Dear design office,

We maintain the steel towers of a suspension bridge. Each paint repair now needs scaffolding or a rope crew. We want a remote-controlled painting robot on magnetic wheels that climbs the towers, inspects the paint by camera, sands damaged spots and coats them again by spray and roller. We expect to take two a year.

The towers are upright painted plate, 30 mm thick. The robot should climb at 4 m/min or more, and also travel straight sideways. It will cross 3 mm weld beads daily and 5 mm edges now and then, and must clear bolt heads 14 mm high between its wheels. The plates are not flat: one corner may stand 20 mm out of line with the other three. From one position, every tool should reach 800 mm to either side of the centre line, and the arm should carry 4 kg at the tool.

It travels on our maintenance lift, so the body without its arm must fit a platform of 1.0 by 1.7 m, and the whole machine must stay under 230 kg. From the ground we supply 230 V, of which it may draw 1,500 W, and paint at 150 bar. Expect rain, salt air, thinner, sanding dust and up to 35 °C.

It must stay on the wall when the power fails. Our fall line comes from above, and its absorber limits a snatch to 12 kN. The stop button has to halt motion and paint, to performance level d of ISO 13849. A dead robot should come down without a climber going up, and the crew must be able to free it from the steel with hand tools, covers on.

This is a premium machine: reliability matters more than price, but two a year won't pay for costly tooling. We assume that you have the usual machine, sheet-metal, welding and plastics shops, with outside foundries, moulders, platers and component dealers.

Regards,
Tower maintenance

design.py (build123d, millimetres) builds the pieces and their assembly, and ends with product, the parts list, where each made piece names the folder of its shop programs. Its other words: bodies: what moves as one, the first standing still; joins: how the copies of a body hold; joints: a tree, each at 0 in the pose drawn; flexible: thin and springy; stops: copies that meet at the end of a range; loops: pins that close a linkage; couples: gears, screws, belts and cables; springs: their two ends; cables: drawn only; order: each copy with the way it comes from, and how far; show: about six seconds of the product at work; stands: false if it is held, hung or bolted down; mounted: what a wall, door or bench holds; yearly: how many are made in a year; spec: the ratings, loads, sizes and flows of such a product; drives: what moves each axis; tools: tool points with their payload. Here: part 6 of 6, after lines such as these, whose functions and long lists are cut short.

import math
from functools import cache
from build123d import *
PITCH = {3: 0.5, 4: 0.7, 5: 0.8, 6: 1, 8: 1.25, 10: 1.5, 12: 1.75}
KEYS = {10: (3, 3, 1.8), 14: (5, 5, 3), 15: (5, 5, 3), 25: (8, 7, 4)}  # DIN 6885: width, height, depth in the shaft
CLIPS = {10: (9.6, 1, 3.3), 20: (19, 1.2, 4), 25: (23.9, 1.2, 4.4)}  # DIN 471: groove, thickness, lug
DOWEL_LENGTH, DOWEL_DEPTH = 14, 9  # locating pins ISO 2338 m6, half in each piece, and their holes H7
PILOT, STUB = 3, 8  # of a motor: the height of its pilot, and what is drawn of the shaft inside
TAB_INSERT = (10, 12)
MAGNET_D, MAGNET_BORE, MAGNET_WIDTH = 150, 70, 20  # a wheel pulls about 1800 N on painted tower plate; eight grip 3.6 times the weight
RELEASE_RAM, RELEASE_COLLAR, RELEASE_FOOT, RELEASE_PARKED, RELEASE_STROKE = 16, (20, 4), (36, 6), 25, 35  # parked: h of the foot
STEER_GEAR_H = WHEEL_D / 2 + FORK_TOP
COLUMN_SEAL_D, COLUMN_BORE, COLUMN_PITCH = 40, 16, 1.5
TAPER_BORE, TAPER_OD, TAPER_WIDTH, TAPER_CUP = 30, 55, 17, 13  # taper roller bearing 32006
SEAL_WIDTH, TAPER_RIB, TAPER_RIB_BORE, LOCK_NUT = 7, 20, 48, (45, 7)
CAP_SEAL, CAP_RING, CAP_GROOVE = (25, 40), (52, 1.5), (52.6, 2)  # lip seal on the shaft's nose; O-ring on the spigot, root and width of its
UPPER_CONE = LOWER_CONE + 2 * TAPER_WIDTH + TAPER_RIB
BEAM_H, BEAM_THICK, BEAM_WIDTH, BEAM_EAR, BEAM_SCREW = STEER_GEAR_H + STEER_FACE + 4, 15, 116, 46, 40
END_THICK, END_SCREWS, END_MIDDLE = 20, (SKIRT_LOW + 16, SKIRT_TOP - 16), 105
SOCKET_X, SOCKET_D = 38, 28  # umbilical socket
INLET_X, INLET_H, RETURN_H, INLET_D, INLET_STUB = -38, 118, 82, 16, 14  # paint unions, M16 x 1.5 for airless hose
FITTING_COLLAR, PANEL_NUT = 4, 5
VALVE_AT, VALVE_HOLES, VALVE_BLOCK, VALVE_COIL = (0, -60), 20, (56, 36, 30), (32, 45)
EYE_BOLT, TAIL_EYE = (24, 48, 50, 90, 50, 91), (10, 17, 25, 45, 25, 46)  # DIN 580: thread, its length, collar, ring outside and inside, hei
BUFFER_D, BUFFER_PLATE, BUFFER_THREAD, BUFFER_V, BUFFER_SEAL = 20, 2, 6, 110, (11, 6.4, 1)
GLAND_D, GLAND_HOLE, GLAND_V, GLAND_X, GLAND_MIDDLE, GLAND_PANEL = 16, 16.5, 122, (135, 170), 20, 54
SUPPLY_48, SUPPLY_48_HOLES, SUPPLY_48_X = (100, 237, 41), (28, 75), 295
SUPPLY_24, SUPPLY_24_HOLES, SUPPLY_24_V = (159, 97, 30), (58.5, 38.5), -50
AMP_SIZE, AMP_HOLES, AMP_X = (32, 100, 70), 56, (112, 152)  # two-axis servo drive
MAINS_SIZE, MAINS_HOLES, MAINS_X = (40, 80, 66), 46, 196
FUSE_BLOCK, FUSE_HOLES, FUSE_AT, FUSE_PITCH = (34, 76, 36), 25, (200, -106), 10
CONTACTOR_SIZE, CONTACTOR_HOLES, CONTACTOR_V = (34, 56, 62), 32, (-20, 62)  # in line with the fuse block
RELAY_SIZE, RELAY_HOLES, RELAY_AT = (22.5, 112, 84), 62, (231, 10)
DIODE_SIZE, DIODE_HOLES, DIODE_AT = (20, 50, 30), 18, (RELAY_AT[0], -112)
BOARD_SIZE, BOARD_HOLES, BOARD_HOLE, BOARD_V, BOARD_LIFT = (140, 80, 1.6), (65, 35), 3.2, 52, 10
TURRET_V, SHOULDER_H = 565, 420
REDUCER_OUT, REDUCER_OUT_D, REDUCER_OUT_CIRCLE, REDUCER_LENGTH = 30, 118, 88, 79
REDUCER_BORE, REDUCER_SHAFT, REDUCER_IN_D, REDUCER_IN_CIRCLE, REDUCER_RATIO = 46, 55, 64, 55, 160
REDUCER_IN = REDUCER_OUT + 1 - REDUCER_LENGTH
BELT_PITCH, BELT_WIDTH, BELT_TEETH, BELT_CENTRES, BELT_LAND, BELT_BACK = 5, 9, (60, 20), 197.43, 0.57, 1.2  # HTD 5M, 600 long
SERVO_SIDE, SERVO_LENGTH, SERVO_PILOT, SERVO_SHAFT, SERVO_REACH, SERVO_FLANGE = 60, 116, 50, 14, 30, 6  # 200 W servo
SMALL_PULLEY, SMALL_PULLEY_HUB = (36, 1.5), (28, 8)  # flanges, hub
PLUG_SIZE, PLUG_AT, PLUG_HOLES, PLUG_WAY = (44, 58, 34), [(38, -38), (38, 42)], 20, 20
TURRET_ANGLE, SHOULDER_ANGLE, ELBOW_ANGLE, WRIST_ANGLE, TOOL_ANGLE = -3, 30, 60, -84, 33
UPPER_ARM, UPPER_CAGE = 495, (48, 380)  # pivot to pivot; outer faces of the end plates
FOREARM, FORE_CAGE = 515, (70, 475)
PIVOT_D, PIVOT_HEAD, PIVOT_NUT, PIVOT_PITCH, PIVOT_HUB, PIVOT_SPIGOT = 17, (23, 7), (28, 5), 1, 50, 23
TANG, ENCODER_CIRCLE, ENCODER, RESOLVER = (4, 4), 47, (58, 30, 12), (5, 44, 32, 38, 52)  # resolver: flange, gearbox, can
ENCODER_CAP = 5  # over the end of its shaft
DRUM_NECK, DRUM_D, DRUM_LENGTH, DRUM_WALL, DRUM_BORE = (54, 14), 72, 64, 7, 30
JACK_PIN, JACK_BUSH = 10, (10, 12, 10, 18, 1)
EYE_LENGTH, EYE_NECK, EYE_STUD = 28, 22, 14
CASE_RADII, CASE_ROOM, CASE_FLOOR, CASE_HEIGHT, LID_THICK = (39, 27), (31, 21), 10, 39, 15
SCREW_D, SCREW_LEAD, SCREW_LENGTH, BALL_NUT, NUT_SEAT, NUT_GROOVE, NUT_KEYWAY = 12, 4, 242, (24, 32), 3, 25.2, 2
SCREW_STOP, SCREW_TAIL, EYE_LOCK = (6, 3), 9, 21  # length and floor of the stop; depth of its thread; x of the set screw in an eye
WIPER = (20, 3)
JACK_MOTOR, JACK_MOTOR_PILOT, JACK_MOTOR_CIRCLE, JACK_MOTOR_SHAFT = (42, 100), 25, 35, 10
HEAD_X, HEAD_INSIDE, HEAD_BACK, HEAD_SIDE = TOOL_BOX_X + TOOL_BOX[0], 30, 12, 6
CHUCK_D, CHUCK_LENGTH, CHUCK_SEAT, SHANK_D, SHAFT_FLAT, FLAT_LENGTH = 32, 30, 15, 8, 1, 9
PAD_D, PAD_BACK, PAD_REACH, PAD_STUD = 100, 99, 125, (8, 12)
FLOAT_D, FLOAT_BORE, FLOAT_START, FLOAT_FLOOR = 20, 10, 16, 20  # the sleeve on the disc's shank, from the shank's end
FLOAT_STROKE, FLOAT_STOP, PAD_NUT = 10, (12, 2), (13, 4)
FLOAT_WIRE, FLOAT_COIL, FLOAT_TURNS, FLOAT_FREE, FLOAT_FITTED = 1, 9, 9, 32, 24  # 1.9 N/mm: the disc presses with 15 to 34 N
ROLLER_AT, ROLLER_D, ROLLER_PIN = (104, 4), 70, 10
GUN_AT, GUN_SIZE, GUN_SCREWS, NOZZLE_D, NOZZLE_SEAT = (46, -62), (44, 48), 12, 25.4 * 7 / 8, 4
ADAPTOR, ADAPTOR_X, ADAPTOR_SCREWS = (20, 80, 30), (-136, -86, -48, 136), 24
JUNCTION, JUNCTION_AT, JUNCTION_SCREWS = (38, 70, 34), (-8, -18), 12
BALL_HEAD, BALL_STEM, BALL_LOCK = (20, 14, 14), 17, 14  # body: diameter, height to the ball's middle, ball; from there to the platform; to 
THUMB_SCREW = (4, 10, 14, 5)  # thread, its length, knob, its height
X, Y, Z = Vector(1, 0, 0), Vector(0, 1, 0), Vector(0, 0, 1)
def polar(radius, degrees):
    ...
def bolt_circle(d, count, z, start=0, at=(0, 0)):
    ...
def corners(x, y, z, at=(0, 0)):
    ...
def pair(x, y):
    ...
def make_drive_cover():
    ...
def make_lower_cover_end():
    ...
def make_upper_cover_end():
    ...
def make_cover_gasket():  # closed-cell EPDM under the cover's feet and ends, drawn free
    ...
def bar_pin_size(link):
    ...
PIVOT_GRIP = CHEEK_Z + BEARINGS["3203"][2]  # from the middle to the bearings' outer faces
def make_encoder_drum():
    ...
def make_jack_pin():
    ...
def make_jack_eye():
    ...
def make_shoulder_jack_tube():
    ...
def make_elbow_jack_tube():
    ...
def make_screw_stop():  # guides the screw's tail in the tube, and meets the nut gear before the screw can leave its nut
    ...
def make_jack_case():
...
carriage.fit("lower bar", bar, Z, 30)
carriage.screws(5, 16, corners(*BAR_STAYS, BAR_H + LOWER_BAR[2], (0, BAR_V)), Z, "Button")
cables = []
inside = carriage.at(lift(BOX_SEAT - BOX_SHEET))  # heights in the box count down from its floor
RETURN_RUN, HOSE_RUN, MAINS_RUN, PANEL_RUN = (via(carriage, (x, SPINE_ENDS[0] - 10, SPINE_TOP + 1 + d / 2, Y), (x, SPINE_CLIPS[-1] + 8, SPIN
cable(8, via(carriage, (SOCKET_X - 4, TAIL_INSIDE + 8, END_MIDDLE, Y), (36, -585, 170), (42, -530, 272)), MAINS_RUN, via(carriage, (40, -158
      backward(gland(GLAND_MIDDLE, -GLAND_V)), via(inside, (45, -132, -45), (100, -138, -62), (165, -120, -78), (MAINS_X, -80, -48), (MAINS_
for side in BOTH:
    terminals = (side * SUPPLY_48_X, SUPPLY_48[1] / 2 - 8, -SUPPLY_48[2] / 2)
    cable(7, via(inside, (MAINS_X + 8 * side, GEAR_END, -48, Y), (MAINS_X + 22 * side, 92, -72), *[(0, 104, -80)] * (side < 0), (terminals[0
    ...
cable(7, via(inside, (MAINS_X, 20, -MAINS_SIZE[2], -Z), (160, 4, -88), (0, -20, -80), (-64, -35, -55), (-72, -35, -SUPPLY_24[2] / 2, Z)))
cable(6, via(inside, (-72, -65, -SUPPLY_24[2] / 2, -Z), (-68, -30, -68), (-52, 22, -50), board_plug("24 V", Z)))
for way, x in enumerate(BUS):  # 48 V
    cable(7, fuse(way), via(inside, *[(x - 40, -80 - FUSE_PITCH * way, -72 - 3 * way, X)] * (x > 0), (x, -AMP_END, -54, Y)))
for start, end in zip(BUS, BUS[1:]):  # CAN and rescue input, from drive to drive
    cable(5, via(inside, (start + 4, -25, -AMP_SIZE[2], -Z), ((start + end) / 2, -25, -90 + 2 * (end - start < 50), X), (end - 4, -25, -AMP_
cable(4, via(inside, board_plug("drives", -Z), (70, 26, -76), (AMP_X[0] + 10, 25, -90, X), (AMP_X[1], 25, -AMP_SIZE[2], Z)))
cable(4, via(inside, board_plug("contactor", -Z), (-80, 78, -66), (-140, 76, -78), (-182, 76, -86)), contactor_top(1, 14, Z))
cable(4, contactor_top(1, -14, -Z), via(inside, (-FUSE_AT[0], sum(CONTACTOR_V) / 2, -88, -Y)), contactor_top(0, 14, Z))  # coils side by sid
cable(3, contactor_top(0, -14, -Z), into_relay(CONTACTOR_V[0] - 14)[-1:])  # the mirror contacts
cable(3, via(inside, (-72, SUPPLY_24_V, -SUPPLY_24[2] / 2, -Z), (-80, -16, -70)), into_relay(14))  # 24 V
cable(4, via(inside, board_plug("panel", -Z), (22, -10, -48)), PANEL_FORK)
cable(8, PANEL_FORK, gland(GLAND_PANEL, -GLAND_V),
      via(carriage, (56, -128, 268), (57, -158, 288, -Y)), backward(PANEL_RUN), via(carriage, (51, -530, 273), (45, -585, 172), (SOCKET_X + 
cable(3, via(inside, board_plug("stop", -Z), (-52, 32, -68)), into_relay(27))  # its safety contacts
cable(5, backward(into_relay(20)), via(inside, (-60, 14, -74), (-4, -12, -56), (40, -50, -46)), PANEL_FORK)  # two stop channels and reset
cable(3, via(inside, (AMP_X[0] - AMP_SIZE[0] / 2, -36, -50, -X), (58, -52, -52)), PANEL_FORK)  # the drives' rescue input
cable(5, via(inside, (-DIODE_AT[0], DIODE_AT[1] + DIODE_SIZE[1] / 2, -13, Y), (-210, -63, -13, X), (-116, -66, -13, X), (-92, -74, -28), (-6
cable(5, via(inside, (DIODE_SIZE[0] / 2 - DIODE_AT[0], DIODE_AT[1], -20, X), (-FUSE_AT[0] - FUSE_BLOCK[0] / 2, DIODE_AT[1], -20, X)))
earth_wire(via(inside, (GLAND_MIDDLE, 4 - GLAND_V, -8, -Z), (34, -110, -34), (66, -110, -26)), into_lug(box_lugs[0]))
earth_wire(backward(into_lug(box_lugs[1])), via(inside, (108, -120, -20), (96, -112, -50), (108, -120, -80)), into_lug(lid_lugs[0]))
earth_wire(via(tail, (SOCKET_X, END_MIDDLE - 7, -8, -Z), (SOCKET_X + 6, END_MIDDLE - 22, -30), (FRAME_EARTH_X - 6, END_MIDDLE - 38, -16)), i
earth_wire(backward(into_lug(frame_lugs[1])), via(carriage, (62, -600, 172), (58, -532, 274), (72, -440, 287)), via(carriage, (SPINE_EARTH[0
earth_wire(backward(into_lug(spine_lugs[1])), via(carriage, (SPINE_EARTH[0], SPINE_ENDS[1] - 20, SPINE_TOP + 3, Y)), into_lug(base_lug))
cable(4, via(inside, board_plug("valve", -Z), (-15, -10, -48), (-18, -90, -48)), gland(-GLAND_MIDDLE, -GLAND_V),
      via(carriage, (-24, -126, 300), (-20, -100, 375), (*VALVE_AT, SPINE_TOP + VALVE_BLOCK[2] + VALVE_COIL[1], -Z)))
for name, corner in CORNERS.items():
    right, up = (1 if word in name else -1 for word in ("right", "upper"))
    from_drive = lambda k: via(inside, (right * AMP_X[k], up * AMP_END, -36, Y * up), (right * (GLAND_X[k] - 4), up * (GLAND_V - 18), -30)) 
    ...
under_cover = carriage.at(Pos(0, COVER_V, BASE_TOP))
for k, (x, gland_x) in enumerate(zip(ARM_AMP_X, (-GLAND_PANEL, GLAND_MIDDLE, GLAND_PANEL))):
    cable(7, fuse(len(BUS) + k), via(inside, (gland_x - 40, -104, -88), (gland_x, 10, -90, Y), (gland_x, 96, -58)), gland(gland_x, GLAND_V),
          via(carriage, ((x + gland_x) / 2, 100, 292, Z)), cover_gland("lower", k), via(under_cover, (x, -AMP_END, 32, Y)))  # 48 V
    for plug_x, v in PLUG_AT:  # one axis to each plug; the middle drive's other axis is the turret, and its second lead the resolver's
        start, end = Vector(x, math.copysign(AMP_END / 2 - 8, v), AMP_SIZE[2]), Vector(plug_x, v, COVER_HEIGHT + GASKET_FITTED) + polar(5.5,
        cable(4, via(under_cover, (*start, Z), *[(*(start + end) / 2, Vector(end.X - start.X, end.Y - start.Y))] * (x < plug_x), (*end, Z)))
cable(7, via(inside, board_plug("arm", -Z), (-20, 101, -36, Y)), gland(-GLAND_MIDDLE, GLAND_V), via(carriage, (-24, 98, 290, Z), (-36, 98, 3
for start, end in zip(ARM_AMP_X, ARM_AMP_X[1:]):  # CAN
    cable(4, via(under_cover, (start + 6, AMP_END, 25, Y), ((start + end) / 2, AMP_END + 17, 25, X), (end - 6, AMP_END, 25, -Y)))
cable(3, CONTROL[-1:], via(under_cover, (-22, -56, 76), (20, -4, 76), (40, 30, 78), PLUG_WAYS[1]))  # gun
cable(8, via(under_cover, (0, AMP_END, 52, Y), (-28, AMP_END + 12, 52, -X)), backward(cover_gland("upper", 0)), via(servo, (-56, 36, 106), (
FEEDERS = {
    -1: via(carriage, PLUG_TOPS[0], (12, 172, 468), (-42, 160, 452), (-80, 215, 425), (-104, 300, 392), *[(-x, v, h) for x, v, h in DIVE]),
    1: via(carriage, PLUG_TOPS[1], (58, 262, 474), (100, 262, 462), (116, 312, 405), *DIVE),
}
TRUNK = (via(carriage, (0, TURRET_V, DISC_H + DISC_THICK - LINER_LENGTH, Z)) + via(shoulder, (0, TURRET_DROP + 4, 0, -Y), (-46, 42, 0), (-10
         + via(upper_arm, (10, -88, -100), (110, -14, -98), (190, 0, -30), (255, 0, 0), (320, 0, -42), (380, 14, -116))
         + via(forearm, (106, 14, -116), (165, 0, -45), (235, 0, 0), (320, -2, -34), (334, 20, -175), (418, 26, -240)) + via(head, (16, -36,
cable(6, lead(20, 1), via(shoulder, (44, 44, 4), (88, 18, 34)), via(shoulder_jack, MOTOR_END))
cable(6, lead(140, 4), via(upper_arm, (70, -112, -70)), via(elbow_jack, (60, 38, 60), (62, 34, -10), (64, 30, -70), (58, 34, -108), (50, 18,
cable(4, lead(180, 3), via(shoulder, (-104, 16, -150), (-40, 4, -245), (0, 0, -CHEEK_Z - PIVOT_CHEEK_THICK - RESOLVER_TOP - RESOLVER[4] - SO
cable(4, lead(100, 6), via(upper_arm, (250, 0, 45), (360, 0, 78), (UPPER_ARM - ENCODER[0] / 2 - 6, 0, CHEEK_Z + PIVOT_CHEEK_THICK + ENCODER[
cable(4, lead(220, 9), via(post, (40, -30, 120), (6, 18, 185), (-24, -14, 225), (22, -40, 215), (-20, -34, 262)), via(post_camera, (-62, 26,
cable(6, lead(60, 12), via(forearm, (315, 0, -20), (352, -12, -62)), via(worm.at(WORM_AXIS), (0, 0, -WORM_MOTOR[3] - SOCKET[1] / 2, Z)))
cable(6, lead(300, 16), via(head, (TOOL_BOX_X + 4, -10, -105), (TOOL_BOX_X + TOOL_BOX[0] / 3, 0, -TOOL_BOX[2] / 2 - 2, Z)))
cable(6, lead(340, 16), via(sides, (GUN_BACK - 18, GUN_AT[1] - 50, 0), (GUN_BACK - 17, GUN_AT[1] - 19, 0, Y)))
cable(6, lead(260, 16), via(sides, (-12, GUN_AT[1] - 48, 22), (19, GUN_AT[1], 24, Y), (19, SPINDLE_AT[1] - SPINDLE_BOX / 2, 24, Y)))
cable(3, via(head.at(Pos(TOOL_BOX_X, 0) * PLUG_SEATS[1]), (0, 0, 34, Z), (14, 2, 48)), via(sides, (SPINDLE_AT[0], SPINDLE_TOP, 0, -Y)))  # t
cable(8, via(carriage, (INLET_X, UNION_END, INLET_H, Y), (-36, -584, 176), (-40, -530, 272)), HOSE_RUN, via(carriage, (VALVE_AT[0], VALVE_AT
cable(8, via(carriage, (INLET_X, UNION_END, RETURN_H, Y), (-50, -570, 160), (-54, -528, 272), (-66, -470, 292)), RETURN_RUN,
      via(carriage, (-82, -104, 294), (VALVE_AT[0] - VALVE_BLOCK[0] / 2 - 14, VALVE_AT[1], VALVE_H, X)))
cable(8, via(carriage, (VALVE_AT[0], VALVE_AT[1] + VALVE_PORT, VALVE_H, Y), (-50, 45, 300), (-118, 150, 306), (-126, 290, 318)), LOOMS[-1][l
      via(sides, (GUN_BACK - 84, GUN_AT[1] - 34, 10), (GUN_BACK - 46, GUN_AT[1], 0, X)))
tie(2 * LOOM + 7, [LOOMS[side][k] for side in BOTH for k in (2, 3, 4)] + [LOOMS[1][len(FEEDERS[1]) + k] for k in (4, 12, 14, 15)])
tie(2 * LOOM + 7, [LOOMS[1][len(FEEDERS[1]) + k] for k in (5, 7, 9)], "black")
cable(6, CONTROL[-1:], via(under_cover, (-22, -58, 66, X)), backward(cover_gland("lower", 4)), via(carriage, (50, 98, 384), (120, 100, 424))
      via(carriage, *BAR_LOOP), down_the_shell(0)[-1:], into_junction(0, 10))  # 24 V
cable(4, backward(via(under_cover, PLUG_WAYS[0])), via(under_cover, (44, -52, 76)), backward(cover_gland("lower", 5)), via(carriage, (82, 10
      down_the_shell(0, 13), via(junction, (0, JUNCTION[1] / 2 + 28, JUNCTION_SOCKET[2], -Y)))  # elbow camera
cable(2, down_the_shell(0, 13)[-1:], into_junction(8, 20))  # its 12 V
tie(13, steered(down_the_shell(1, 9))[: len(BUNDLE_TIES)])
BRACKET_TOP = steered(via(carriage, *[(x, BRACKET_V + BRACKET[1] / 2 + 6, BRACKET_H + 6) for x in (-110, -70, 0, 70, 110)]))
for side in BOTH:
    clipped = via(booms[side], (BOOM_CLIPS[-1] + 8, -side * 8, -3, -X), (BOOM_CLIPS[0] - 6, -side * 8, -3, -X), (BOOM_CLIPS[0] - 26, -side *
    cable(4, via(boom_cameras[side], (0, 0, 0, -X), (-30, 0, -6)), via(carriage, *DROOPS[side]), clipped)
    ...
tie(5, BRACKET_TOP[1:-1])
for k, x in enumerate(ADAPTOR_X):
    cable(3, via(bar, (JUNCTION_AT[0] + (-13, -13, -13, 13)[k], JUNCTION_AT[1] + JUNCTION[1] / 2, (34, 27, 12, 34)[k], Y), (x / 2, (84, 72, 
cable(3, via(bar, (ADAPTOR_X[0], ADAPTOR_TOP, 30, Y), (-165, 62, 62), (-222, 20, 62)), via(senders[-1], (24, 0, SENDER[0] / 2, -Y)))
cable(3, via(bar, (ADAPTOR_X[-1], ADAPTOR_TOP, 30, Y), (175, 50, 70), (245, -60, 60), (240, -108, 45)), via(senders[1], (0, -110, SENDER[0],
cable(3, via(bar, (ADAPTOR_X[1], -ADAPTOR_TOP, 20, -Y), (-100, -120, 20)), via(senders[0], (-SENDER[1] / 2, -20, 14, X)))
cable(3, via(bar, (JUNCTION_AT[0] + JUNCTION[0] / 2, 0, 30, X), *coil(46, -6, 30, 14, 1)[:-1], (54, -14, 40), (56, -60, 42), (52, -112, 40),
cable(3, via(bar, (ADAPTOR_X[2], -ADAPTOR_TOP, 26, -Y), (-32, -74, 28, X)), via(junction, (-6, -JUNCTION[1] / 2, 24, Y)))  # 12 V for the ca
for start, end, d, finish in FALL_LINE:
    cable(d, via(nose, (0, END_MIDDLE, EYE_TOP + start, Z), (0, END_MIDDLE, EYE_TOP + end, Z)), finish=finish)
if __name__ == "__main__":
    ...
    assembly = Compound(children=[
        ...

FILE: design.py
        *[place * make_tang_shaft(ENCODER[1] - ENCODER_CAP - TANG_TIP) for place in places["Elbow encoder shaft"]],  # Elbow encoder shaft
        *[place * make_jack_case() for place in places["Jack case"]],  # Jack case
        *[place * make_outer_ring("7906") for place in places["Bearing 7906 outer ring"]],  # Bearing 7906 outer ring
        *[place * make_inner_ring("7906") for place in places["Bearing 7906 inner ring"]],  # Bearing 7906 inner ring
        *[place * make_jack_motor() for place in places["Jack gearmotor"]],  # Jack gearmotor
        *[place * make_keyed_shaft(JACK_MOTOR_SHAFT, CASE_HEIGHT - 1, 10) for place in places["Jack gearmotor shaft"]],  # Jack gearmotor shaft
        *[place * make_jack_pinion() for place in places["Jack pinion"]],  # Jack pinion
        *[place * make_dowel(4, DOWEL_LENGTH) for place in places["Dowel 4x14"]],  # Dowel 4x14
        *[place * make_dowel(*bar_pin_size("fore")) for place in places["Dowel 5x26"]],  # Dowel 5x26
        *[place * make_dowel(*bar_pin_size("upper")) for place in places["Dowel 6x28"]],  # Dowel 6x28
        *[place * make_dowel(6, DOWEL_LENGTH) for place in places["Dowel 6x14"]],  # Dowel 6x14
        *[place * make_washer(WIPER[0], SCREW_D, WIPER[1]) for place in places["Screw wiper"]],  # Screw wiper
        *[place * make_nut_gear() for place in places["Nut gear"]],  # Nut gear
        *[place * make_ball_nut() for place in places["Ball nut"]],  # Ball nut
        *[place * make_ball_screw() for place in places["Ball screw"]],  # Ball screw
        *[place * make_bore_circlip() for place in places["Bore circlip"]],  # Bore circlip
        *[place * make_jack_lid() for place in places["Jack lid"]],  # Jack lid
        *[place * make_screw_stop() for place in places["Screw stop"]],  # Screw stop
        *[place * make_elbow_jack_tube() for place in places["Elbow jack tube"]],  # Elbow jack tube
        *[place * make_jack_eye() for place in places["Jack eye"]],  # Jack eye
        *[place * make_bush(*JACK_BUSH) for place in places["Jack bush"]],  # Jack bush
        *[place * make_jack_pin() for place in places["Jack pin"]],  # Jack pin
        *[place * make_post_socket() for place in places["Post socket"]],  # Post socket
        *[place * make_post_pipe() for place in places["Post pipe"]],  # Post pipe
        *[place * make_post_sleeve() for place in places["Post sleeve"]],  # Post sleeve
        *[place * make_pipe_bend() for place in places["Pipe bend"]],  # Pipe bend
        *[place * make_ball_head() for place in places["Ball head"]],  # Ball head
        *[place * make_ball_stem() for place in places["Ball head stem"]],  # Ball head stem
        *[place * make_thumb_screw() for place in places["Thumb screw"]],  # Thumb screw
        *[place * make_camera() for place in places["Camera"]],  # Camera
        *[place * make_encoder_drum() for place in places["Encoder drum"]],  # Encoder drum
        *[place * make_resolver_gearbox() for place in places["Resolver gearbox"]],  # Resolver gearbox
        *[place * make_resolver() for place in places["Resolver"]],  # Resolver
        *[place * make_tang_shaft(DRUM_LENGTH + STUB - TANG_TIP) for place in places["Resolver shaft"]],  # Resolver shaft
        *[place * make_shoulder_jack_tube() for place in places["Shoulder jack tube"]],  # Shoulder jack tube
        *[place * make_drive_cover() for place in places["Drive cover"]],  # Drive cover
        *[place * make_lower_cover_end() for place in places["Lower cover end"]],  # Lower cover end
        *[place * make_upper_cover_end() for place in places["Upper cover end"]],  # Upper cover end
        *[place * make_cover_gasket() for place in places["Cover gasket"]],  # Cover gasket
        *[place * make_plug_housing() for place in places["Plug housing"]],  # Plug housing
        *[place * make_boom_bracket() for place in places["Boom bracket"]],  # Boom bracket
        *[place * make_boom_root() for place in places["Boom root"]],  # Boom root
        *[place * make_boom() for place in places["Boom"]],  # Boom
        *[place * make_round_plate() for place in places["Round plate"]],  # Round plate
        *[place * make_lower_bar() for place in places["Lower bar"]],  # Lower bar
        *[place * make_transmitter_angle() for place in places["Transmitter angle"]],  # Transmitter angle
        *[place * make_transmitter() for place in places["Transmitter"]],  # Transmitter
        *[place * make_phono_plug() for place in places["Phono plug"]],  # Phono plug
        *[place * make_adaptor() for place in places["Adaptor"]],  # Adaptor
        *[place * make_junction_box() for place in places["Junction box"]],  # Junction box
        *[place * make_transmitter_strap() for place in places["Transmitter strap"]],  # Transmitter strap
        *[place * make_button_screw(4, 8) for place in places["Button screw M4x8"]],  # Button screw M4x8
        *[place * make_button_screw(4, 10) for place in places["Button screw M4x10"]],  # Button screw M4x10
        *[place * make_button_screw(4, 12) for place in places["Button screw M4x12"]],  # Button screw M4x12
        *[place * make_button_screw(4, 14) for place in places["Button screw M4x14"]],  # Button screw M4x14
        *[place * make_button_screw(4, 16) for place in places["Button screw M4x16"]],  # Button screw M4x16
        *[place * make_button_screw(4, 20) for place in places["Button screw M4x20"]],  # Button screw M4x20
        *[place * make_button_screw(5, 10) for place in places["Button screw M5x10"]],  # Button screw M5x10
        *[place * make_button_screw(5, 16) for place in places["Button screw M5x16"]],  # Button screw M5x16
        *[place * make_button_screw(5, 20) for place in places["Button screw M5x20"]],  # Button screw M5x20
        *[place * make_button_screw(6, 8) for place in places["Button screw M6x8"]],  # Button screw M6x8
        *[place * make_button_screw(6, 12) for place in places["Button screw M6x12"]],  # Button screw M6x12
        *[place * make_button_screw(6, 20) for place in places["Button screw M6x20"]],  # Button screw M6x20
        *[place * make_button_screw(6, 30) for place in places["Button screw M6x30"]],  # Button screw M6x30
        *[place * make_cap_screw(3, 4) for place in places["Cap screw M3x4"]],  # Cap screw M3x4
        *[place * make_cap_screw(3, 5) for place in places["Cap screw M3x5"]],  # Cap screw M3x5
        *[place * make_cap_screw(3, 6) for place in places["Cap screw M3x6"]],  # Cap screw M3x6
        *[place * make_cap_screw(3, 8) for place in places["Cap screw M3x8"]],  # Cap screw M3x8
        *[place * make_cap_screw(3, 12) for place in places["Cap screw M3x12"]],  # Cap screw M3x12
        *[place * make_cap_screw(3, 20) for place in places["Cap screw M3x20"]],  # Cap screw M3x20
        *[place * make_cap_screw(3, 25) for place in places["Cap screw M3x25"]],  # Cap screw M3x25
        *[place * make_cap_screw(4, 8) for place in places["Cap screw M4x8"]],  # Cap screw M4x8
        *[place * make_cap_screw(4, 10) for place in places["Cap screw M4x10"]],  # Cap screw M4x10
        *[place * make_cap_screw(4, 12) for place in places["Cap screw M4x12"]],  # Cap screw M4x12
        *[place * make_cap_screw(4, 14) for place in places["Cap screw M4x14"]],  # Cap screw M4x14
        *[place * make_cap_screw(4, 16) for place in places["Cap screw M4x16"]],  # Cap screw M4x16
        *[place * make_cap_screw(4, 20) for place in places["Cap screw M4x20"]],  # Cap screw M4x20
        *[place * make_cap_screw(4, 25) for place in places["Cap screw M4x25"]],  # Cap screw M4x25
        *[place * make_cap_screw(5, 12) for place in places["Cap screw M5x12"]],  # Cap screw M5x12
        *[place * make_cap_screw(5, 14) for place in places["Cap screw M5x14"]],  # Cap screw M5x14
        *[place * make_cap_screw(5, 16) for place in places["Cap screw M5x16"]],  # Cap screw M5x16
        *[place * make_cap_screw(5, 20) for place in places["Cap screw M5x20"]],  # Cap screw M5x20
        *[place * make_cap_screw(5, 50) for place in places["Cap screw M5x50"]],  # Cap screw M5x50
        *[place * make_cap_screw(6, 8) for place in places["Cap screw M6x8"]],  # Cap screw M6x8
        *[place * make_cap_screw(6, 10) for place in places["Cap screw M6x10"]],  # Cap screw M6x10
        *[place * make_cap_screw(6, 16) for place in places["Cap screw M6x16"]],  # Cap screw M6x16
        *[place * make_cap_screw(6, 20) for place in places["Cap screw M6x20"]],  # Cap screw M6x20
        *[place * make_cap_screw(6, 25) for place in places["Cap screw M6x25"]],  # Cap screw M6x25
        *[place * make_cap_screw(6, 35) for place in places["Cap screw M6x35"]],  # Cap screw M6x35
        *[place * make_cap_screw(6, 40) for place in places["Cap screw M6x40"]],  # Cap screw M6x40
        *[place * make_cap_screw(6, 45) for place in places["Cap screw M6x45"]],  # Cap screw M6x45
        *[place * make_cap_screw(8, 16) for place in places["Cap screw M8x16"]],  # Cap screw M8x16
        *[place * make_cap_screw(8, 20) for place in places["Cap screw M8x20"]],  # Cap screw M8x20
        *[place * make_cap_screw(8, 25) for place in places["Cap screw M8x25"]],  # Cap screw M8x25
        *[place * make_cap_screw(8, 30) for place in places["Cap screw M8x30"]],  # Cap screw M8x30
        *[place * make_cap_screw(8, 35) for place in places["Cap screw M8x35"]],  # Cap screw M8x35
        *[place * make_cap_screw(8, 60) for place in places["Cap screw M8x60"]],  # Cap screw M8x60
        *[place * make_cap_screw(8, 65) for place in places["Cap screw M8x65"]],  # Cap screw M8x65
        *[place * make_cap_screw(12, 50) for place in places["Cap screw M12x50"]],  # Cap screw M12x50
        *[place * make_set_screw(3, 4) for place in places["Set screw M3x4"]],  # Set screw M3x4
        *[place * make_set_screw(4, 5) for place in places["Set screw M4x5"]],  # Set screw M4x5
        *[place * make_set_screw(4, 8) for place in places["Set screw M4x8"]],  # Set screw M4x8
        *[place * make_set_screw(5, 10) for place in places["Set screw M5x10"]],  # Set screw M5x10
        *[place * make_set_screw(6, 8) for place in places["Set screw M6x8"]],  # Set screw M6x8
    ])


def tapped(points, out, size, depth, pitch=None, male=False):
    """Threads that begin at the points, in a face that looks toward out."""
    ends = [(Vector(point), Vector(point) + out.normalized() * (depth if male else -depth)) for point in points]
    return [{"male": male, "d": size, "pitch": pitch or PITCH[size], "from": list(start), "to": list(end)} for start, end in ends]


def made(material, finish, *names, threads=None):
    return {name: {"folder": name.lower().replace(" ", "_"), "material": material, "finish": finish, **({"threads": threads} if threads else {})} for name in names}


def bought(name, material, finish, grams, *threads):
    return {"bought": name, "material": material, "finish": finish, "grams": grams, **({"threads": sum(threads, [])} if threads else {})}


def motor_unit(name, sold_as, finish, grams, shaft_grams, *threads):
    return {name: bought(sold_as, "aluminium", finish, grams, *threads), f"{name} shaft": bought(sold_as, "steel", "bright steel", shaft_grams)}


def reaching(lean, off, pitch, turn):
    """The arm with its wrist so far off the wall. lean and pitch: of upper arm and head, from the wall's normal."""
    fore = math.degrees(math.acos((off - SHOULDER_H - polar(UPPER_ARM, lean)[0]) / FOREARM))
    return {"shoulder": lean - SHOULDER_ANGLE, "elbow": round(180 + lean - fore - ELBOW_ANGLE, 2), "wrist": round(pitch - fore - WRIST_ANGLE, 2), "tool turn": turn - TOOL_ANGLE}


def crawling(steer, roll):
    """All four corners steered alike, while their wheels roll."""
    return {f"{name} {joint}": value for name in CORNERS for joint, value in (("steering", steer), ("wheels", -roll if "upper" in name else roll))}


SANDING = reaching(70, CHUCK_Z + CHUCK_SEAT + PAD_REACH - FLOAT_STROKE / 2, 90, 0)
SPRAYING = reaching(55, 280 - GUN_AT[1] + GUN_SIZE[1] / 2, 90, 90)  # the gun stands 280 off the wall
ROLLING = reaching(65, HEAD_X + ROLLER_AT[0] + ROLLER_D / 2, 180, 0)
ORIGIN = [Vector()]
ALLOY, SHEET_ALLOY, CHAMPAGNE = "aluminium 6061-T6", "aluminium 5052-H32", "#b3a78c anodised aluminium"
REDUCER = "strain wave reducer, hollow unit 40, 160 to 1, 294 N m, bore 46"
BALL_SCREW = "ball screw and cylindrical nut with thread wipers 12 x 4, black chrome, thread 242 long, one end M10, the other tapped M5"
RELEASE_JACK = f"miniature screw jack 5 kN, worm gearbox 5 to 1, keyed self-locking lead screw Tr16 x 4 with padded foot, stroke {RELEASE_STROKE}, hexagon input"
BALL_SPLINE = "ball spline 8 with long sealed nut 15 x 35, 9 N m of torque, 11 N m of tilt, stainless, shaft 65 long, one end M8, the other tapped M3"
TAPER_BEARING, BUFFER = "taper roller bearing 32006, 30 x 55 x 17", "rubber buffer mount 20 x 20 M6, two tapped holes"
NEEDLES = "needle roller bearing in a drawn cup, 16 x 22 x 16, greased for life"
GEARED_RESOLVER, CAMERA_HEAD = "geared resolver size 15, absolute, tang shaft", "locking ball head, M6 stud, 1/4-20 camera screw"
WRIST_DRIVE = "servo motor 48 V 50 W with brake, absolute encoder and worm gearbox 400 to 1, 20 N m"
TOOL_DRIVE = "servo motor 48 V 30 W with brake, absolute encoder and worm gearbox 400 to 1, 10 N m"
STANDARDS = {"Cap": "ISO4762", "Button": "ISO7380", "Set": "ISO4026"}

product = {
    "name": "Magnetic-wheeled bridge painting robot",
    "yearly": 2,
    "pieces": {
        **made("ABS", "#e3c416 paint", "Shell"),  # two-pack polyurethane, against sun and thinner
        **made("ABS", "#e3c416 plastic", "Shell lug", "Skirt tab"),
        **made("ABS", "#9d9d9f plastic", "Slot trim"),
        **made(SHEET_ALLOY, "black paint", "Skirt", "Transmitter angle"),
        **made("structural steel S355", "black paint", "Transmitter strap"),
        **made("structural steel S355", "zinc steel", "Boom root"),
        **made(SHEET_ALLOY, "#3b3933 paint", "Drive cover"),
        **made(SHEET_ALLOY, "black anodised aluminium", "Control box", "Box lid", "Upper belt guard", "Lower belt guard", "Motor collar"),
        **made("aluminium 6063-T6", "black anodised aluminium", "Heat sink"),
        **made("foam", "black rubber", "Lid gasket", "Cover gasket"),
        **made("PA12", "dark grey plastic", "Cable duct", "Box corner"),
        **made("PA12", "#3b3933 plastic", "Lower cover end", "Upper cover end"),
        **made("mild steel S235", "nickel steel", "Pole plate"),
        **made("TPU", "black rubber", "Tread"),
        **made("stainless steel 303", "stainless steel", "Wheel hub", "Rocker pin", "Roller pin"),
        **made("stainless steel 420", "stainless steel", "Axle", "Jack pin", "Pivot hub"),
        **made("stainless steel 420", "stainless steel", "Pivot pin", threads=tapped([(0, 0, 1 - PIVOT_GRIP)], -Z, PIVOT_D, PIVOT_NUT[1] + 3, PIVOT_PITCH, True)),
        **made("stainless steel 304", "stainless steel", "Float spring", "Float stop"),
        **made("brass C260", "brass", "Scraper"),
        **made("brass C360", "brass", "Screw stop"),
        **made("steel C45", "blackened steel", "Wheel gear", "Idler gear", "Drive pinion", "Nut gear", "Jack pinion", "Chuck", "Float sleeve"),
        **made("steel C45", "nickel steel", "Steering pinion", "Steering gear"),

        **made("steel C45", "nickel steel", "Steering shaft", threads=tapped([(0, 0, BEAM_H + UPPER_CONE - STEER_GEAR_H - 1)], Z, TAPER_BORE, LOCK_NUT[1] + 4, COLUMN_PITCH, True)),
        **made(ALLOY, "aluminium", "Idle fork plate", "Drive fork plate", "Drive guard", "Steering guard", "Corner tube", "Cross beam", "Beam pad", "Right rail", "Left rail", "Rocker block",
               "Rocker hanger", "Bulkhead", "Gusset", "Nose plate", "Tail plate", "Spine plate", "Motor plate", "Motor spacer", "Reducer pulley", "Bracket post",
               "Boom bracket", "Boom", "Round plate", "Short stay", "Long stay", "Lower bar"),
        **made(ALLOY, "#383631 anodised aluminium", "Base plate", "Turret disc", "Turret stop"),
        **made(ALLOY, CHAMPAGNE, "Turret plate", "Turret cheek", "Elbow cheek", "Wrist cheek", "Root plate", "Lever plate", "Jack lug", "Upper link plate", "Link plate", "Upper arm bar",
               "Forearm bar", "Lever tie", "Encoder drum", "Jack eye", "Jack case", "Jack lid", "Knuckle"),
        **made(ALLOY, CHAMPAGNE, "Shoulder jack tube", "Elbow jack tube", threads=tapped([(0, 0, -3)], -Z, 10, EYE_STUD - 3, male=True)),
        **made(ALLOY, "#6f5a41 anodised aluminium", "Head back", "Head side"),
        **made("acetal (POM)", "#e4dcc2 plastic", "Cable guide", "Cable liner", "Corner cap"),
        **made(ALLOY, "#e4dcc2 paint", "Post socket"),
        **made(ALLOY, "#c9b79c paint", "Post pipe"),
        **made("PVC", "#a8202a plastic", "Post sleeve"),
        **made("FR4", "green", "Controller board"),
        **{name: {"bought": f"{STANDARDS[name.split()[0]]} {name.split()[-1]}"} for name in places if " screw M" in name},  # stainless A4-80, each set with thread locker
        **{f"Bearing {size} {ring} ring": {"bought": f"BEARING {size}"} for size in ("6002", "6004", "6005", "6805") for ring in ("inner", "outer")},
        **{f"Bearing 7906 {ring} ring": bought("angular contact ball bearing 7906, 25 degrees, sealed, 30 x 47 x 9, 7 kN axial", "bearing steel 100Cr6", "ground steel", grams) for ring, grams in (("inner", 18), ("outer", 30))},
        **{f"Bearing 3203 {ring} ring": bought("double-row angular contact ball bearing 3203-2RS, 17 x 40 x 17.5", "bearing steel 100Cr6", "ground steel", grams) for ring, grams in (("inner", 33), ("outer", 63))},
        "Dowel 4x14": {"bought": "ISO2338 4x14"},
        "Dowel 5x26": {"bought": "ISO2338 5x26"},
        "Dowel 5x32": {"bought": "ISO2338 5x32"},
        "Dowel 6x14": {"bought": "ISO2338 6x14"},
        "Dowel 6x28": {"bought": "ISO2338 6x28"},
        "Steering stop pin": {"bought": "ISO2338 12x26"},
        "Idler pin": bought("hardened dowel pin 16 x 40, m6, ISO 8734", "hardened steel", "ground steel", 62),
        "Needle bearing cup": bought(NEEDLES, "case-hardened sheet steel", "bright steel", 8.8),
        "Needle bearing needles": bought(NEEDLES, "bearing steel 100Cr6 needles in a steel cage", "bright steel", 7.2),
        "Release jack": bought(RELEASE_JACK, "aluminium", "aluminium", 390),
        "Release ram": bought(RELEASE_JACK, "stainless steel", "stainless steel", 170),  # stainless, so that the magnets leave it alone
        "Release worm": bought(RELEASE_JACK, "steel", "bright steel", 70),
        "Nut M4": {"bought": "ISO4032 M4"},
        "Thin nut M8": {"bought": "ISO4035 M8"},
        "Nut M24": {"bought": "ISO4032 M24"},
        "Clinch nut M4": {"bought": "CLINCH M4"},
        "Cable gland": {"bought": "GLAND M16"},
        **{f"Circlip {d}": {**bought(f"retaining ring (circlip) DIN 471 for a shaft of {d}", "spring steel", "blackened spring steel", round(d * thick / 16, 1)), "flexible": True} for d, (_, thick, _) in CLIPS.items()},
        "Bore circlip": {**bought("retaining ring (circlip) DIN 472 for a bore of 24", "spring steel", "blackened spring steel", 1.6), "flexible": True},
        "Lock washer": bought("serrated lock washer for M4, outside teeth, DIN 6798", "spring steel", "zinc steel", 0.15),
        "Sealing washer": bought("sealing washer for M6, 11 x 6.4 x 1", "aluminium", "aluminium", 0.2),
        "Lid spacer": bought("spacer ring 8 x 4.3 x 2", "aluminium", "aluminium", 0.2),
        "Lug sleeve": bought("compression limiter for M6, 9 x 6.4 x 9", "stainless steel", "stainless steel", 2.2),
        "Threaded insert M6": bought("knurled brass insert M6, 10 x 12, to bond in", "brass", "brass", 5, tapped(ORIGIN, -Z, 6, TAB_INSERT[1])),
        "Earth lug": bought("crimp ring lug for M4 and a 1.5 mm2 earth wire", "copper", "tin", 1.2),
        "Key 25": bought("round-ended key 8 x 7 x 40, DIN 6885", "steel C45", "bright steel", 17),
        "Axle spacer": bought("spacer ring 32 x 25 x 5", "stainless steel", "stainless steel", 12),
        "Lock nut KM6": bought("slotted lock nut KM6, M30 x 1.5, self-locking", "steel", "bright steel", 43, tapped(ORIGIN, -Z, TAPER_BORE, LOCK_NUT[1], COLUMN_PITCH)),
        "Lock nut KM3": bought("slotted lock nut KM3, M17 x 1, self-locking", "steel", "bright steel", 13, tapped(ORIGIN, -Z, PIVOT_D, PIVOT_NUT[1], PIVOT_PITCH)),
        "Gland nut": bought("slotted ring or lock nut M16x1.5, 4 slots, 23 x 4", "brass", "nickel", 6, tapped(ORIGIN, -Z, GLAND_D, 4, 1.5)),
        "Socket nut": bought("panel nut M28 x 1.5", "brass", "nickel", 18, tapped(ORIGIN, -Z, SOCKET_D, PANEL_NUT, 1.5)),
        "Inlet nut": bought("panel nut M16 x 1.5", "stainless steel", "stainless steel", 9, tapped(ORIGIN, -Z, INLET_D, PANEL_NUT, 1.5)),
        "Standoff": bought("brass pillar M3 x 10, tapped through", "brass", "brass", 1.6, tapped(ORIGIN, -Z, 3, BOARD_LIFT)),
        "Taper bearing cup": bought(TAPER_BEARING, "bearing steel 100Cr6", "ground steel", 56),
        "Taper bearing cone": bought(TAPER_BEARING, "bearing steel 100Cr6", "ground steel", 114),
        "Shaft seal": bought("rotary shaft seal 40 x 55 x 7, type A, nbr", "rubber", "black rubber", 17),
        "Cap seal": bought(f"rotary shaft seal {CAP_SEAL[0]} x {CAP_SEAL[1]} x {SEAL_WIDTH}, type AS, nbr", "rubber", "black rubber", 11),
        "Cap O-ring": {"bought": "ORING {}x{}".format(*CAP_RING)},
        "Rocker bush": bought("flanged plain bush 20 x 23 x 21.5, flange 30, plastic", "filled pa6 with solid lubricant", "dark grey plastic", 4),
        "Jack bush": bought("flanged plain bush 10 x 12 x 10, flange 18, plastic", "filled pa6 with solid lubricant", "dark grey plastic", 0.7),
        "Ring magnet": bought(f"neodymium ring magnet N42, {MAGNET_D} x {MAGNET_BORE} x {MAGNET_WIDTH}, axial, nickel-plated", "neodymium", "nickel", 2070),
        "Buffer plate": bought(BUFFER, "zinc steel", "zinc steel", 5.8, tapped(ORIGIN, -Z, 6, BUFFER_THREAD)),
        "Buffer rubber": bought(BUFFER, "rubber, 55 shore a", "black", 5.6),
        "Eye bolt": bought("lifting eye bolt M24 x 48, long shank, 1800 kg, zinc-plated", "forged steel C15E", "zinc steel", 800, tapped(ORIGIN, -Z, *EYE_BOLT[:2], 3, True)),
        "Tail eye bolt": bought("eye bolt DIN580 M10, 230 kg, steel C15E, black", "forged steel C15E", "blackened steel", 93, tapped(ORIGIN, -Z, *TAIL_EYE[:2], male=True)),
        **motor_unit("Drive gearmotor", "servo motor 48 V 200 W with brake, encoder and planetary gearbox 120 to 1, 44 N m, 70 peak", "black paint", 2690, 65, tapped(GEARHEAD_HOLES, Z, 5, 9)),
        **motor_unit("Steering gearmotor", "servo motor 48 V 100 W with brake, absolute encoder and right-angle planetary gearbox 200 to 1, 40 N m, 64 peak", "black paint", 2780, 65),
        **motor_unit("Turret servo", "servo motor 48 V 400 W, 1.27 N m, with brake and absolute encoder", "black paint", 1750, 48),
        **motor_unit("Jack gearmotor", "servo motor 48 V 120 W with brake, encoder and planetary gearbox 4 to 1, 1.3 N m", "black paint", 750, 28, tapped(JACK_MOTOR_HOLES, Z, 3, 8)),
        **motor_unit("Wrist gearbox", WRIST_DRIVE, CHAMPAGNE, 520, 130),
        "Wrist motor": bought(WRIST_DRIVE, "aluminium", "black paint", 520),
        **motor_unit("Tool gearmotor", TOOL_DRIVE, "black paint", 1300, 70, tapped(TOOL_BOX_HOLES, X, 5, 10)),
        "Tool gearmotor plug": bought(TOOL_DRIVE, "plastic", "#e4dcc2 plastic", 6),
        **motor_unit("Spindle gearmotor", "brushless motor 48 V 200 W with planetary and bevel gearbox 11 to 1, through shaft, 1 N m at 1500 rpm", "#3a322b paint", 640, 65, *[tapped([p], Z * p.Z, 4, 10) for p in SPINDLE_HOLES]),
        **motor_unit("Elbow encoder", "absolute rotary encoder 58 mm, 17 bit, 24 V, tang shaft", "black plastic", 110, 15),
        "Resolver gearbox": bought(GEARED_RESOLVER, "aluminium", CHAMPAGNE, 220),
        "Resolver": bought(GEARED_RESOLVER, "steel", "#2b2622 paint", 200),
        "Resolver shaft": bought(GEARED_RESOLVER, "steel", "bright steel", 65),
        "Reducer housing": bought(REDUCER, "alloy steel", "grey steel", 5236),
        "Reducer output": bought(REDUCER, "bearing steel", "bright steel", 1540, tapped(bolt_circle(REDUCER_OUT_CIRCLE, 12, REDUCER_OUT), Z, 6, 9)),
        "Reducer input": bought(REDUCER, "alloy steel", "bright steel", 660, tapped(bolt_circle(REDUCER_IN_CIRCLE, 6, REDUCER_IN), -Z, 4, 5)),
        "Motor pulley": bought(f"timing pulley HTD 5M, {BELT_TEETH[1]} teeth, {BELT_WIDTH} mm belt, bore {SERVO_SHAFT} H7, keyway {KEYS[SERVO_SHAFT][0]}", "aluminium", "aluminium", 28, tapped([(SMALL_PULLEY_HUB[0] / 2, 0, SMALL_PULLEY_SCREW)], X, 4, 5)),
        "Belt": {**bought("timing belt round-tooth 5 mm, 9 wide, endless, 600 long, 120 teeth", "rubber", "black rubber", 18), "flexible": True},
        "Ball screw": bought(BALL_SCREW, "hardened steel", "blackened steel", 200, tapped(ORIGIN, Z, 10, EYE_STUD, male=True), tapped([(0, 0, -SCREW_LENGTH)], -Z, 5, SCREW_TAIL)),
        "Ball nut": bought(BALL_SCREW, "hardened steel", "bright steel", 80),
        "Spline nut": bought(BALL_SPLINE, "hardened stainless steel", "bright steel", 26),
        "Spline shaft": bought(BALL_SPLINE, "hardened stainless steel", "blackened steel", 24, tapped([(0, 0, SPLINE_START)], -Z, 3, SCREW_TAIL),
                               tapped([(0, 0, PAD_BACK - PAD_NUT[1] - 3)], Z, PAD_STUD[0], PAD_STUD[1] + PAD_NUT[1] + 3, male=True)),
        "Screw wiper": bought("oiled felt wiper in a steel case, 12 x 20 x 3", "steel", "blackened steel", 2),
        "Power supply 48 V": bought("switching power supply 230 V to 48 V, 600 W, 12.5 A, conduction-cooled through its base, to 85 C", "aluminium", "aluminium", 1200, tapped(corners(*SUPPLY_48_HOLES, 0), -Z, 4, 4)),
        "Power supply 24 V": bought("switching power supply 230 V to 24 V, 150 W, 6.5 A", "aluminium", "aluminium", 480, tapped(corners(*SUPPLY_24_HOLES, 0), -Z, 3, 3)),
        "Servo drive": bought("two-axis servo drive 48 V, 2 x 10 A, 25 A peak, cooled through its base, brake outputs, an input that starts a stored move, braking chopper 30 W, CAN", "aluminium", "dark grey paint", 340, tapped(pair(0, AMP_HOLES), -Z, 4, 6)),
        "Mains terminal": bought("covered mains terminal block with surge arrester, 3 poles of 4 ways, 250 V 16 A", "plastic", "light grey plastic", 190, tapped(pair(0, MAINS_HOLES), -Z, 4, 6)),
        "Fuse block": bought("fuse block with negative bus, 58 V DC 60 A, 7 ways with 10 A fuses", "plastic", "black plastic", 110, tapped(pair(0, FUSE_HOLES), -Z, 4, 8)),
        "Safety relay": bought("safety relay 24 V 2 W, two channels with cross-fault detection, monitored reset and feedback loop, contacts 6 A, PL e", "plastic", "#e0b020 plastic", 190, tapped(pair(0, RELAY_HOLES), -Z, 4, 6)),
        "Rescue diode": bought("decoupling diode module 100 V 10 A, with a 4 A fuse", "plastic", "black plastic", 50, tapped(pair(0, DIODE_HOLES), -Z, 4, 8)),
        "Contactor": bought("sealed contactor 2-pole with mirror contact, 48 V DC 40 A, coil 24 V 4 W", "plastic", "dark grey plastic", 260, tapped(pair(0, CONTACTOR_HOLES), -Z, 4, 6)),
        "Umbilical socket": bought("circular panel connector M28, 16 pins, 250 V 16 A, IP67", "brass", "nickel", 95, tapped(ORIGIN, -Z, SOCKET_D, END_THICK + 8, 1.5, True)),
        "Paint inlet": bought("bulkhead union for airless hose, M16 x 1.5 at both ends, bore 6, 250 bar", "stainless steel", "stainless steel", 85,
                              tapped(ORIGIN, -Z, INLET_D, END_THICK + PANEL_NUT + INLET_STUB, 1.5, True)),
        "Paint valve": bought("solenoid paint valve 3/2, 24 V 8 W, outlet open to the return at rest, 150 bar, seat 1.2", "stainless steel", "stainless steel", 520, tapped(pair(VALVE_HOLES, 0), -Z, 5, 10)),
        "Spray gun": bought("automatic airless spray gun, 150 bar, solenoid needle 24 V 10 W", "aluminium", "#d8cfae paint", 480, *[tapped([p], Z * p.Z, 4, 10) for p in GUN_HOLES],
                            tapped([(0, -GUN_SIZE[1] / 2 - NOZZLE_SEAT, 0)], -Y, NOZZLE_D, 10, 25.4 / 14, True)),
        "Nozzle guard": bought("tip guard for an airless spray gun, 7/8-14 UNF", "aluminium", CHAMPAGNE, 26, tapped(ORIGIN, -Z, NOZZLE_D, 12, 25.4 / 14)),
        "Paint roller": bought("paint roller 70 x 56, soft foam 20 thick on a plastic core, bore 10", "plastic", "#5a2f26 paint", 60),
        "Sanding disc": bought("sanding disc 100 on a backing pad, tapped M8", "plastic", "#3a2c22 paint", 100, tapped([(0, 0, PAD_BACK)], -Z, *PAD_STUD)),
        "Plug housing": bought("modular connector with hood and gasket, 17 power contacts of 10 A and 25 signal contacts, IP65", "plastic", "black plastic", 90, tapped(pair(0, PLUG_HOLES), -Z, 4, 8)),
        "Pipe bend": bought("PVC elbow for 22 mm pipe, with a plug tapped M6", "PVC", "#8d8578 plastic", 40, tapped([BEND_END], X, 6, 12)),
        "Ball head": bought(CAMERA_HEAD, "aluminium", "black paint", 24, tapped(ORIGIN, -Z, 6, 10, male=True), tapped([(0, BALL_LOCK, BALL_HEAD[1])], Y, 4, BALL_LOCK - BALL_HEAD[2] / 2)),
        "Ball head stem": bought(CAMERA_HEAD, "aluminium", "black paint", 14, tapped([(0, 0, BALL_STEM)], Z, 6.35, 5, 1.27, True)),
        "Thumb screw": bought("knurled thumb screw M4 x 10", "steel", "blackened steel", 7, tapped(ORIGIN, -Z, *THUMB_SCREW[:2], male=True)),
        "Camera": bought("bullet video camera 12 V 2 W, IP66", "plastic", "black plastic", 130, tapped(ORIGIN, -Z, 6.35, 7, 1.27)),
        "Transmitter": bought("video transmitter 2.4 GHz, 12 V 3 W", "plastic", "#22232a plastic", 260, tapped(SENDER_TAPS, -Z, 4, 8)),
        "Adaptor": bought("DC converter 24 V to 12 V, 15 W, sealed", "plastic", "black plastic", 70, tapped(pair(0, ADAPTOR_SCREWS), -Z, 4, 9)),
        "Junction box": bought("junction box, 6 ways for 24 V, 4 for 12 V and a video coupler, IP65", "plastic", "black plastic", 70, tapped(pair(0, JUNCTION_SCREWS), -Z, 4, 9)),
        **{f"Cable clip {d}": bought(f"screw-down clip for a lead of {d} mm", "nylon", "black plastic", d / 8) for d in (4, 8)},
        "Phono plug": bought("phono plug for video", "plastic", "#e0b020 plastic", 5),
    },
    "bodies": bodies,
    "joins": joins,
    "joints": joints,
    "stops": stops,
    "loops": loops,
    "couples": couples,
    "springs": [{"copy": spring, "from": ["spindle", quill.point(0, 0, FLOAT_FLOOR)], "to": ["float", quill.point(0, 0, FLOAT_FLOOR + FLOAT_FITTED)]}],
    "drives": drives,
    "tools": [{"on": "Head back-1", "at": roller.point(0, 0, 0), "payload_kg": 4}],

    # Mains 230 V 10 A, 3 x 1.5 mm2: from the operator's panel on the ground, whose 10 A 30 mA earth-leakage breaker guards the whole umbilical,
    #   by the socket to the terminal block, then 3 x 1 mm2 to each of the three supplies. Earth wires reach box, lid, tail plate, spine plate and
    #   base plate; the rails' screws bear on bare seats; each motor's lead, and the gun's, has an earth core; the hoses are conductive.
    # 48 V 25 A: two supplies side by side, 2 x 2.5 mm2 each to two contactors in series, 6 mm2 cores to the fuse block. Each of the seven two-axis drives has
    #   its own 10 A fuse and 2 x 1.5 mm2 lead, and draws 8 A at most: four in the box (a corner's wheels and steering each), three under the
    #   drive cover (from the left: elbow and wrist, turret and shoulder, spindle and tool turn).
    # A servo's lead has 10 cores (phases, earth, brake, encoder), the spindle's 9, the resolver's and the elbow encoder's 6, the gun's 3, a camera's 4.
    #   Lower plug, 35 of 42 contacts: elbow jack, spindle, resolver, elbow encoder, elbow camera. Upper plug, 35 of 42: shoulder jack, wrist,
    #   tool turn with the spindle's thermal switch, gun. The turret's lead leaves by the cover's upper gland.
    # 24 V 6.5 A: the safety relay, and the controller board (tilt and temperature sensors, contactor coils, paint valve, spray gun), whose 3 A fuse also feeds the junction box.
    # 12 V 5 A: four converters on the lower bar, one for each transmitter, and one that feeds the three cameras by the junction box.
    # Data: CAN is one line in leads of its own, with the board in its middle and a terminator in the last drive at each end. The panel is on RS-485, with a ground core.
    # The stop button is at the panel. Its two contacts each have a pair in the umbilical, to the safety relay aboard (30 mA: 0.4 V are lost in 300 m of 0.75 mm2);
    #   a third pair is the reset. The relay's contacts feed the coils of contactors, valve and gun from the robot's own 24 V, so that a stop, a cut core or two
    #   crushed together drop the drives, apply the brakes and shut off the paint. A welded contactor holds its mirror contact open, and the relay won't reset.
    # Rescue, 54 V 2 A on 2 x 1.5 mm2: from a battery in the panel, by a key, a hold-to-run button and a third contact of the stop button. It feeds the fuse block
    #   through the diode and raises the corner drives' input: without mains, supplies, board or CAN, each steers to 0 by its absolute encoder,
    #   and only then frees its wheels' brake, so that a dead robot is lowered straight down on its fall line.
    # Paint, 150 bar from a pump on the ground: inlet, valve, gun. At rest the valve lets the arm's hose off into the return hose.
    "cables": cables,
    "order": carriage.steps,
    "show": [
        {"move": crawling(45, 180), "seconds": 0.8},
        {"move": {**SANDING, "turret": 15, "float": -FLOAT_STROKE / 2}, "seconds": 0.8},
        {"move": {"turret": 45, "spindle": 2160}, "seconds": 0.6},
        {"move": {**SPRAYING, "float": 0}, "seconds": 0.6},
        {"move": {"turret": 135}, "seconds": 0.8},
        {"move": ROLLING, "seconds": 0.6},
        {"move": {"turret": 165, "roller": -695}, "seconds": 0.6},
        {"move": dict.fromkeys(ROLLING, 0), "seconds": 0.6},
        {"move": {"turret": 0, **crawling(0, 360)}, "seconds": 0.8},
    ],
    "stands": False,
    "mounted": treads,  # they roll on the steel wall, held by the magnets, and are not fixed to it
    "spec": {
        "grams": 203500,
        "volts": 230,
        "watts": 1500,
        "flows": [{"of": "paint", "bar": 150, "in": tail.point(INLET_X, INLET_H, END_THICK + INLET_STUB), "out": sides.point(GUN_AT[0], GUN_AT[1] - GUN_SIZE[1] / 2 - NOZZLE_SEAT - 8, 0), "bore": 1}],
    },
}
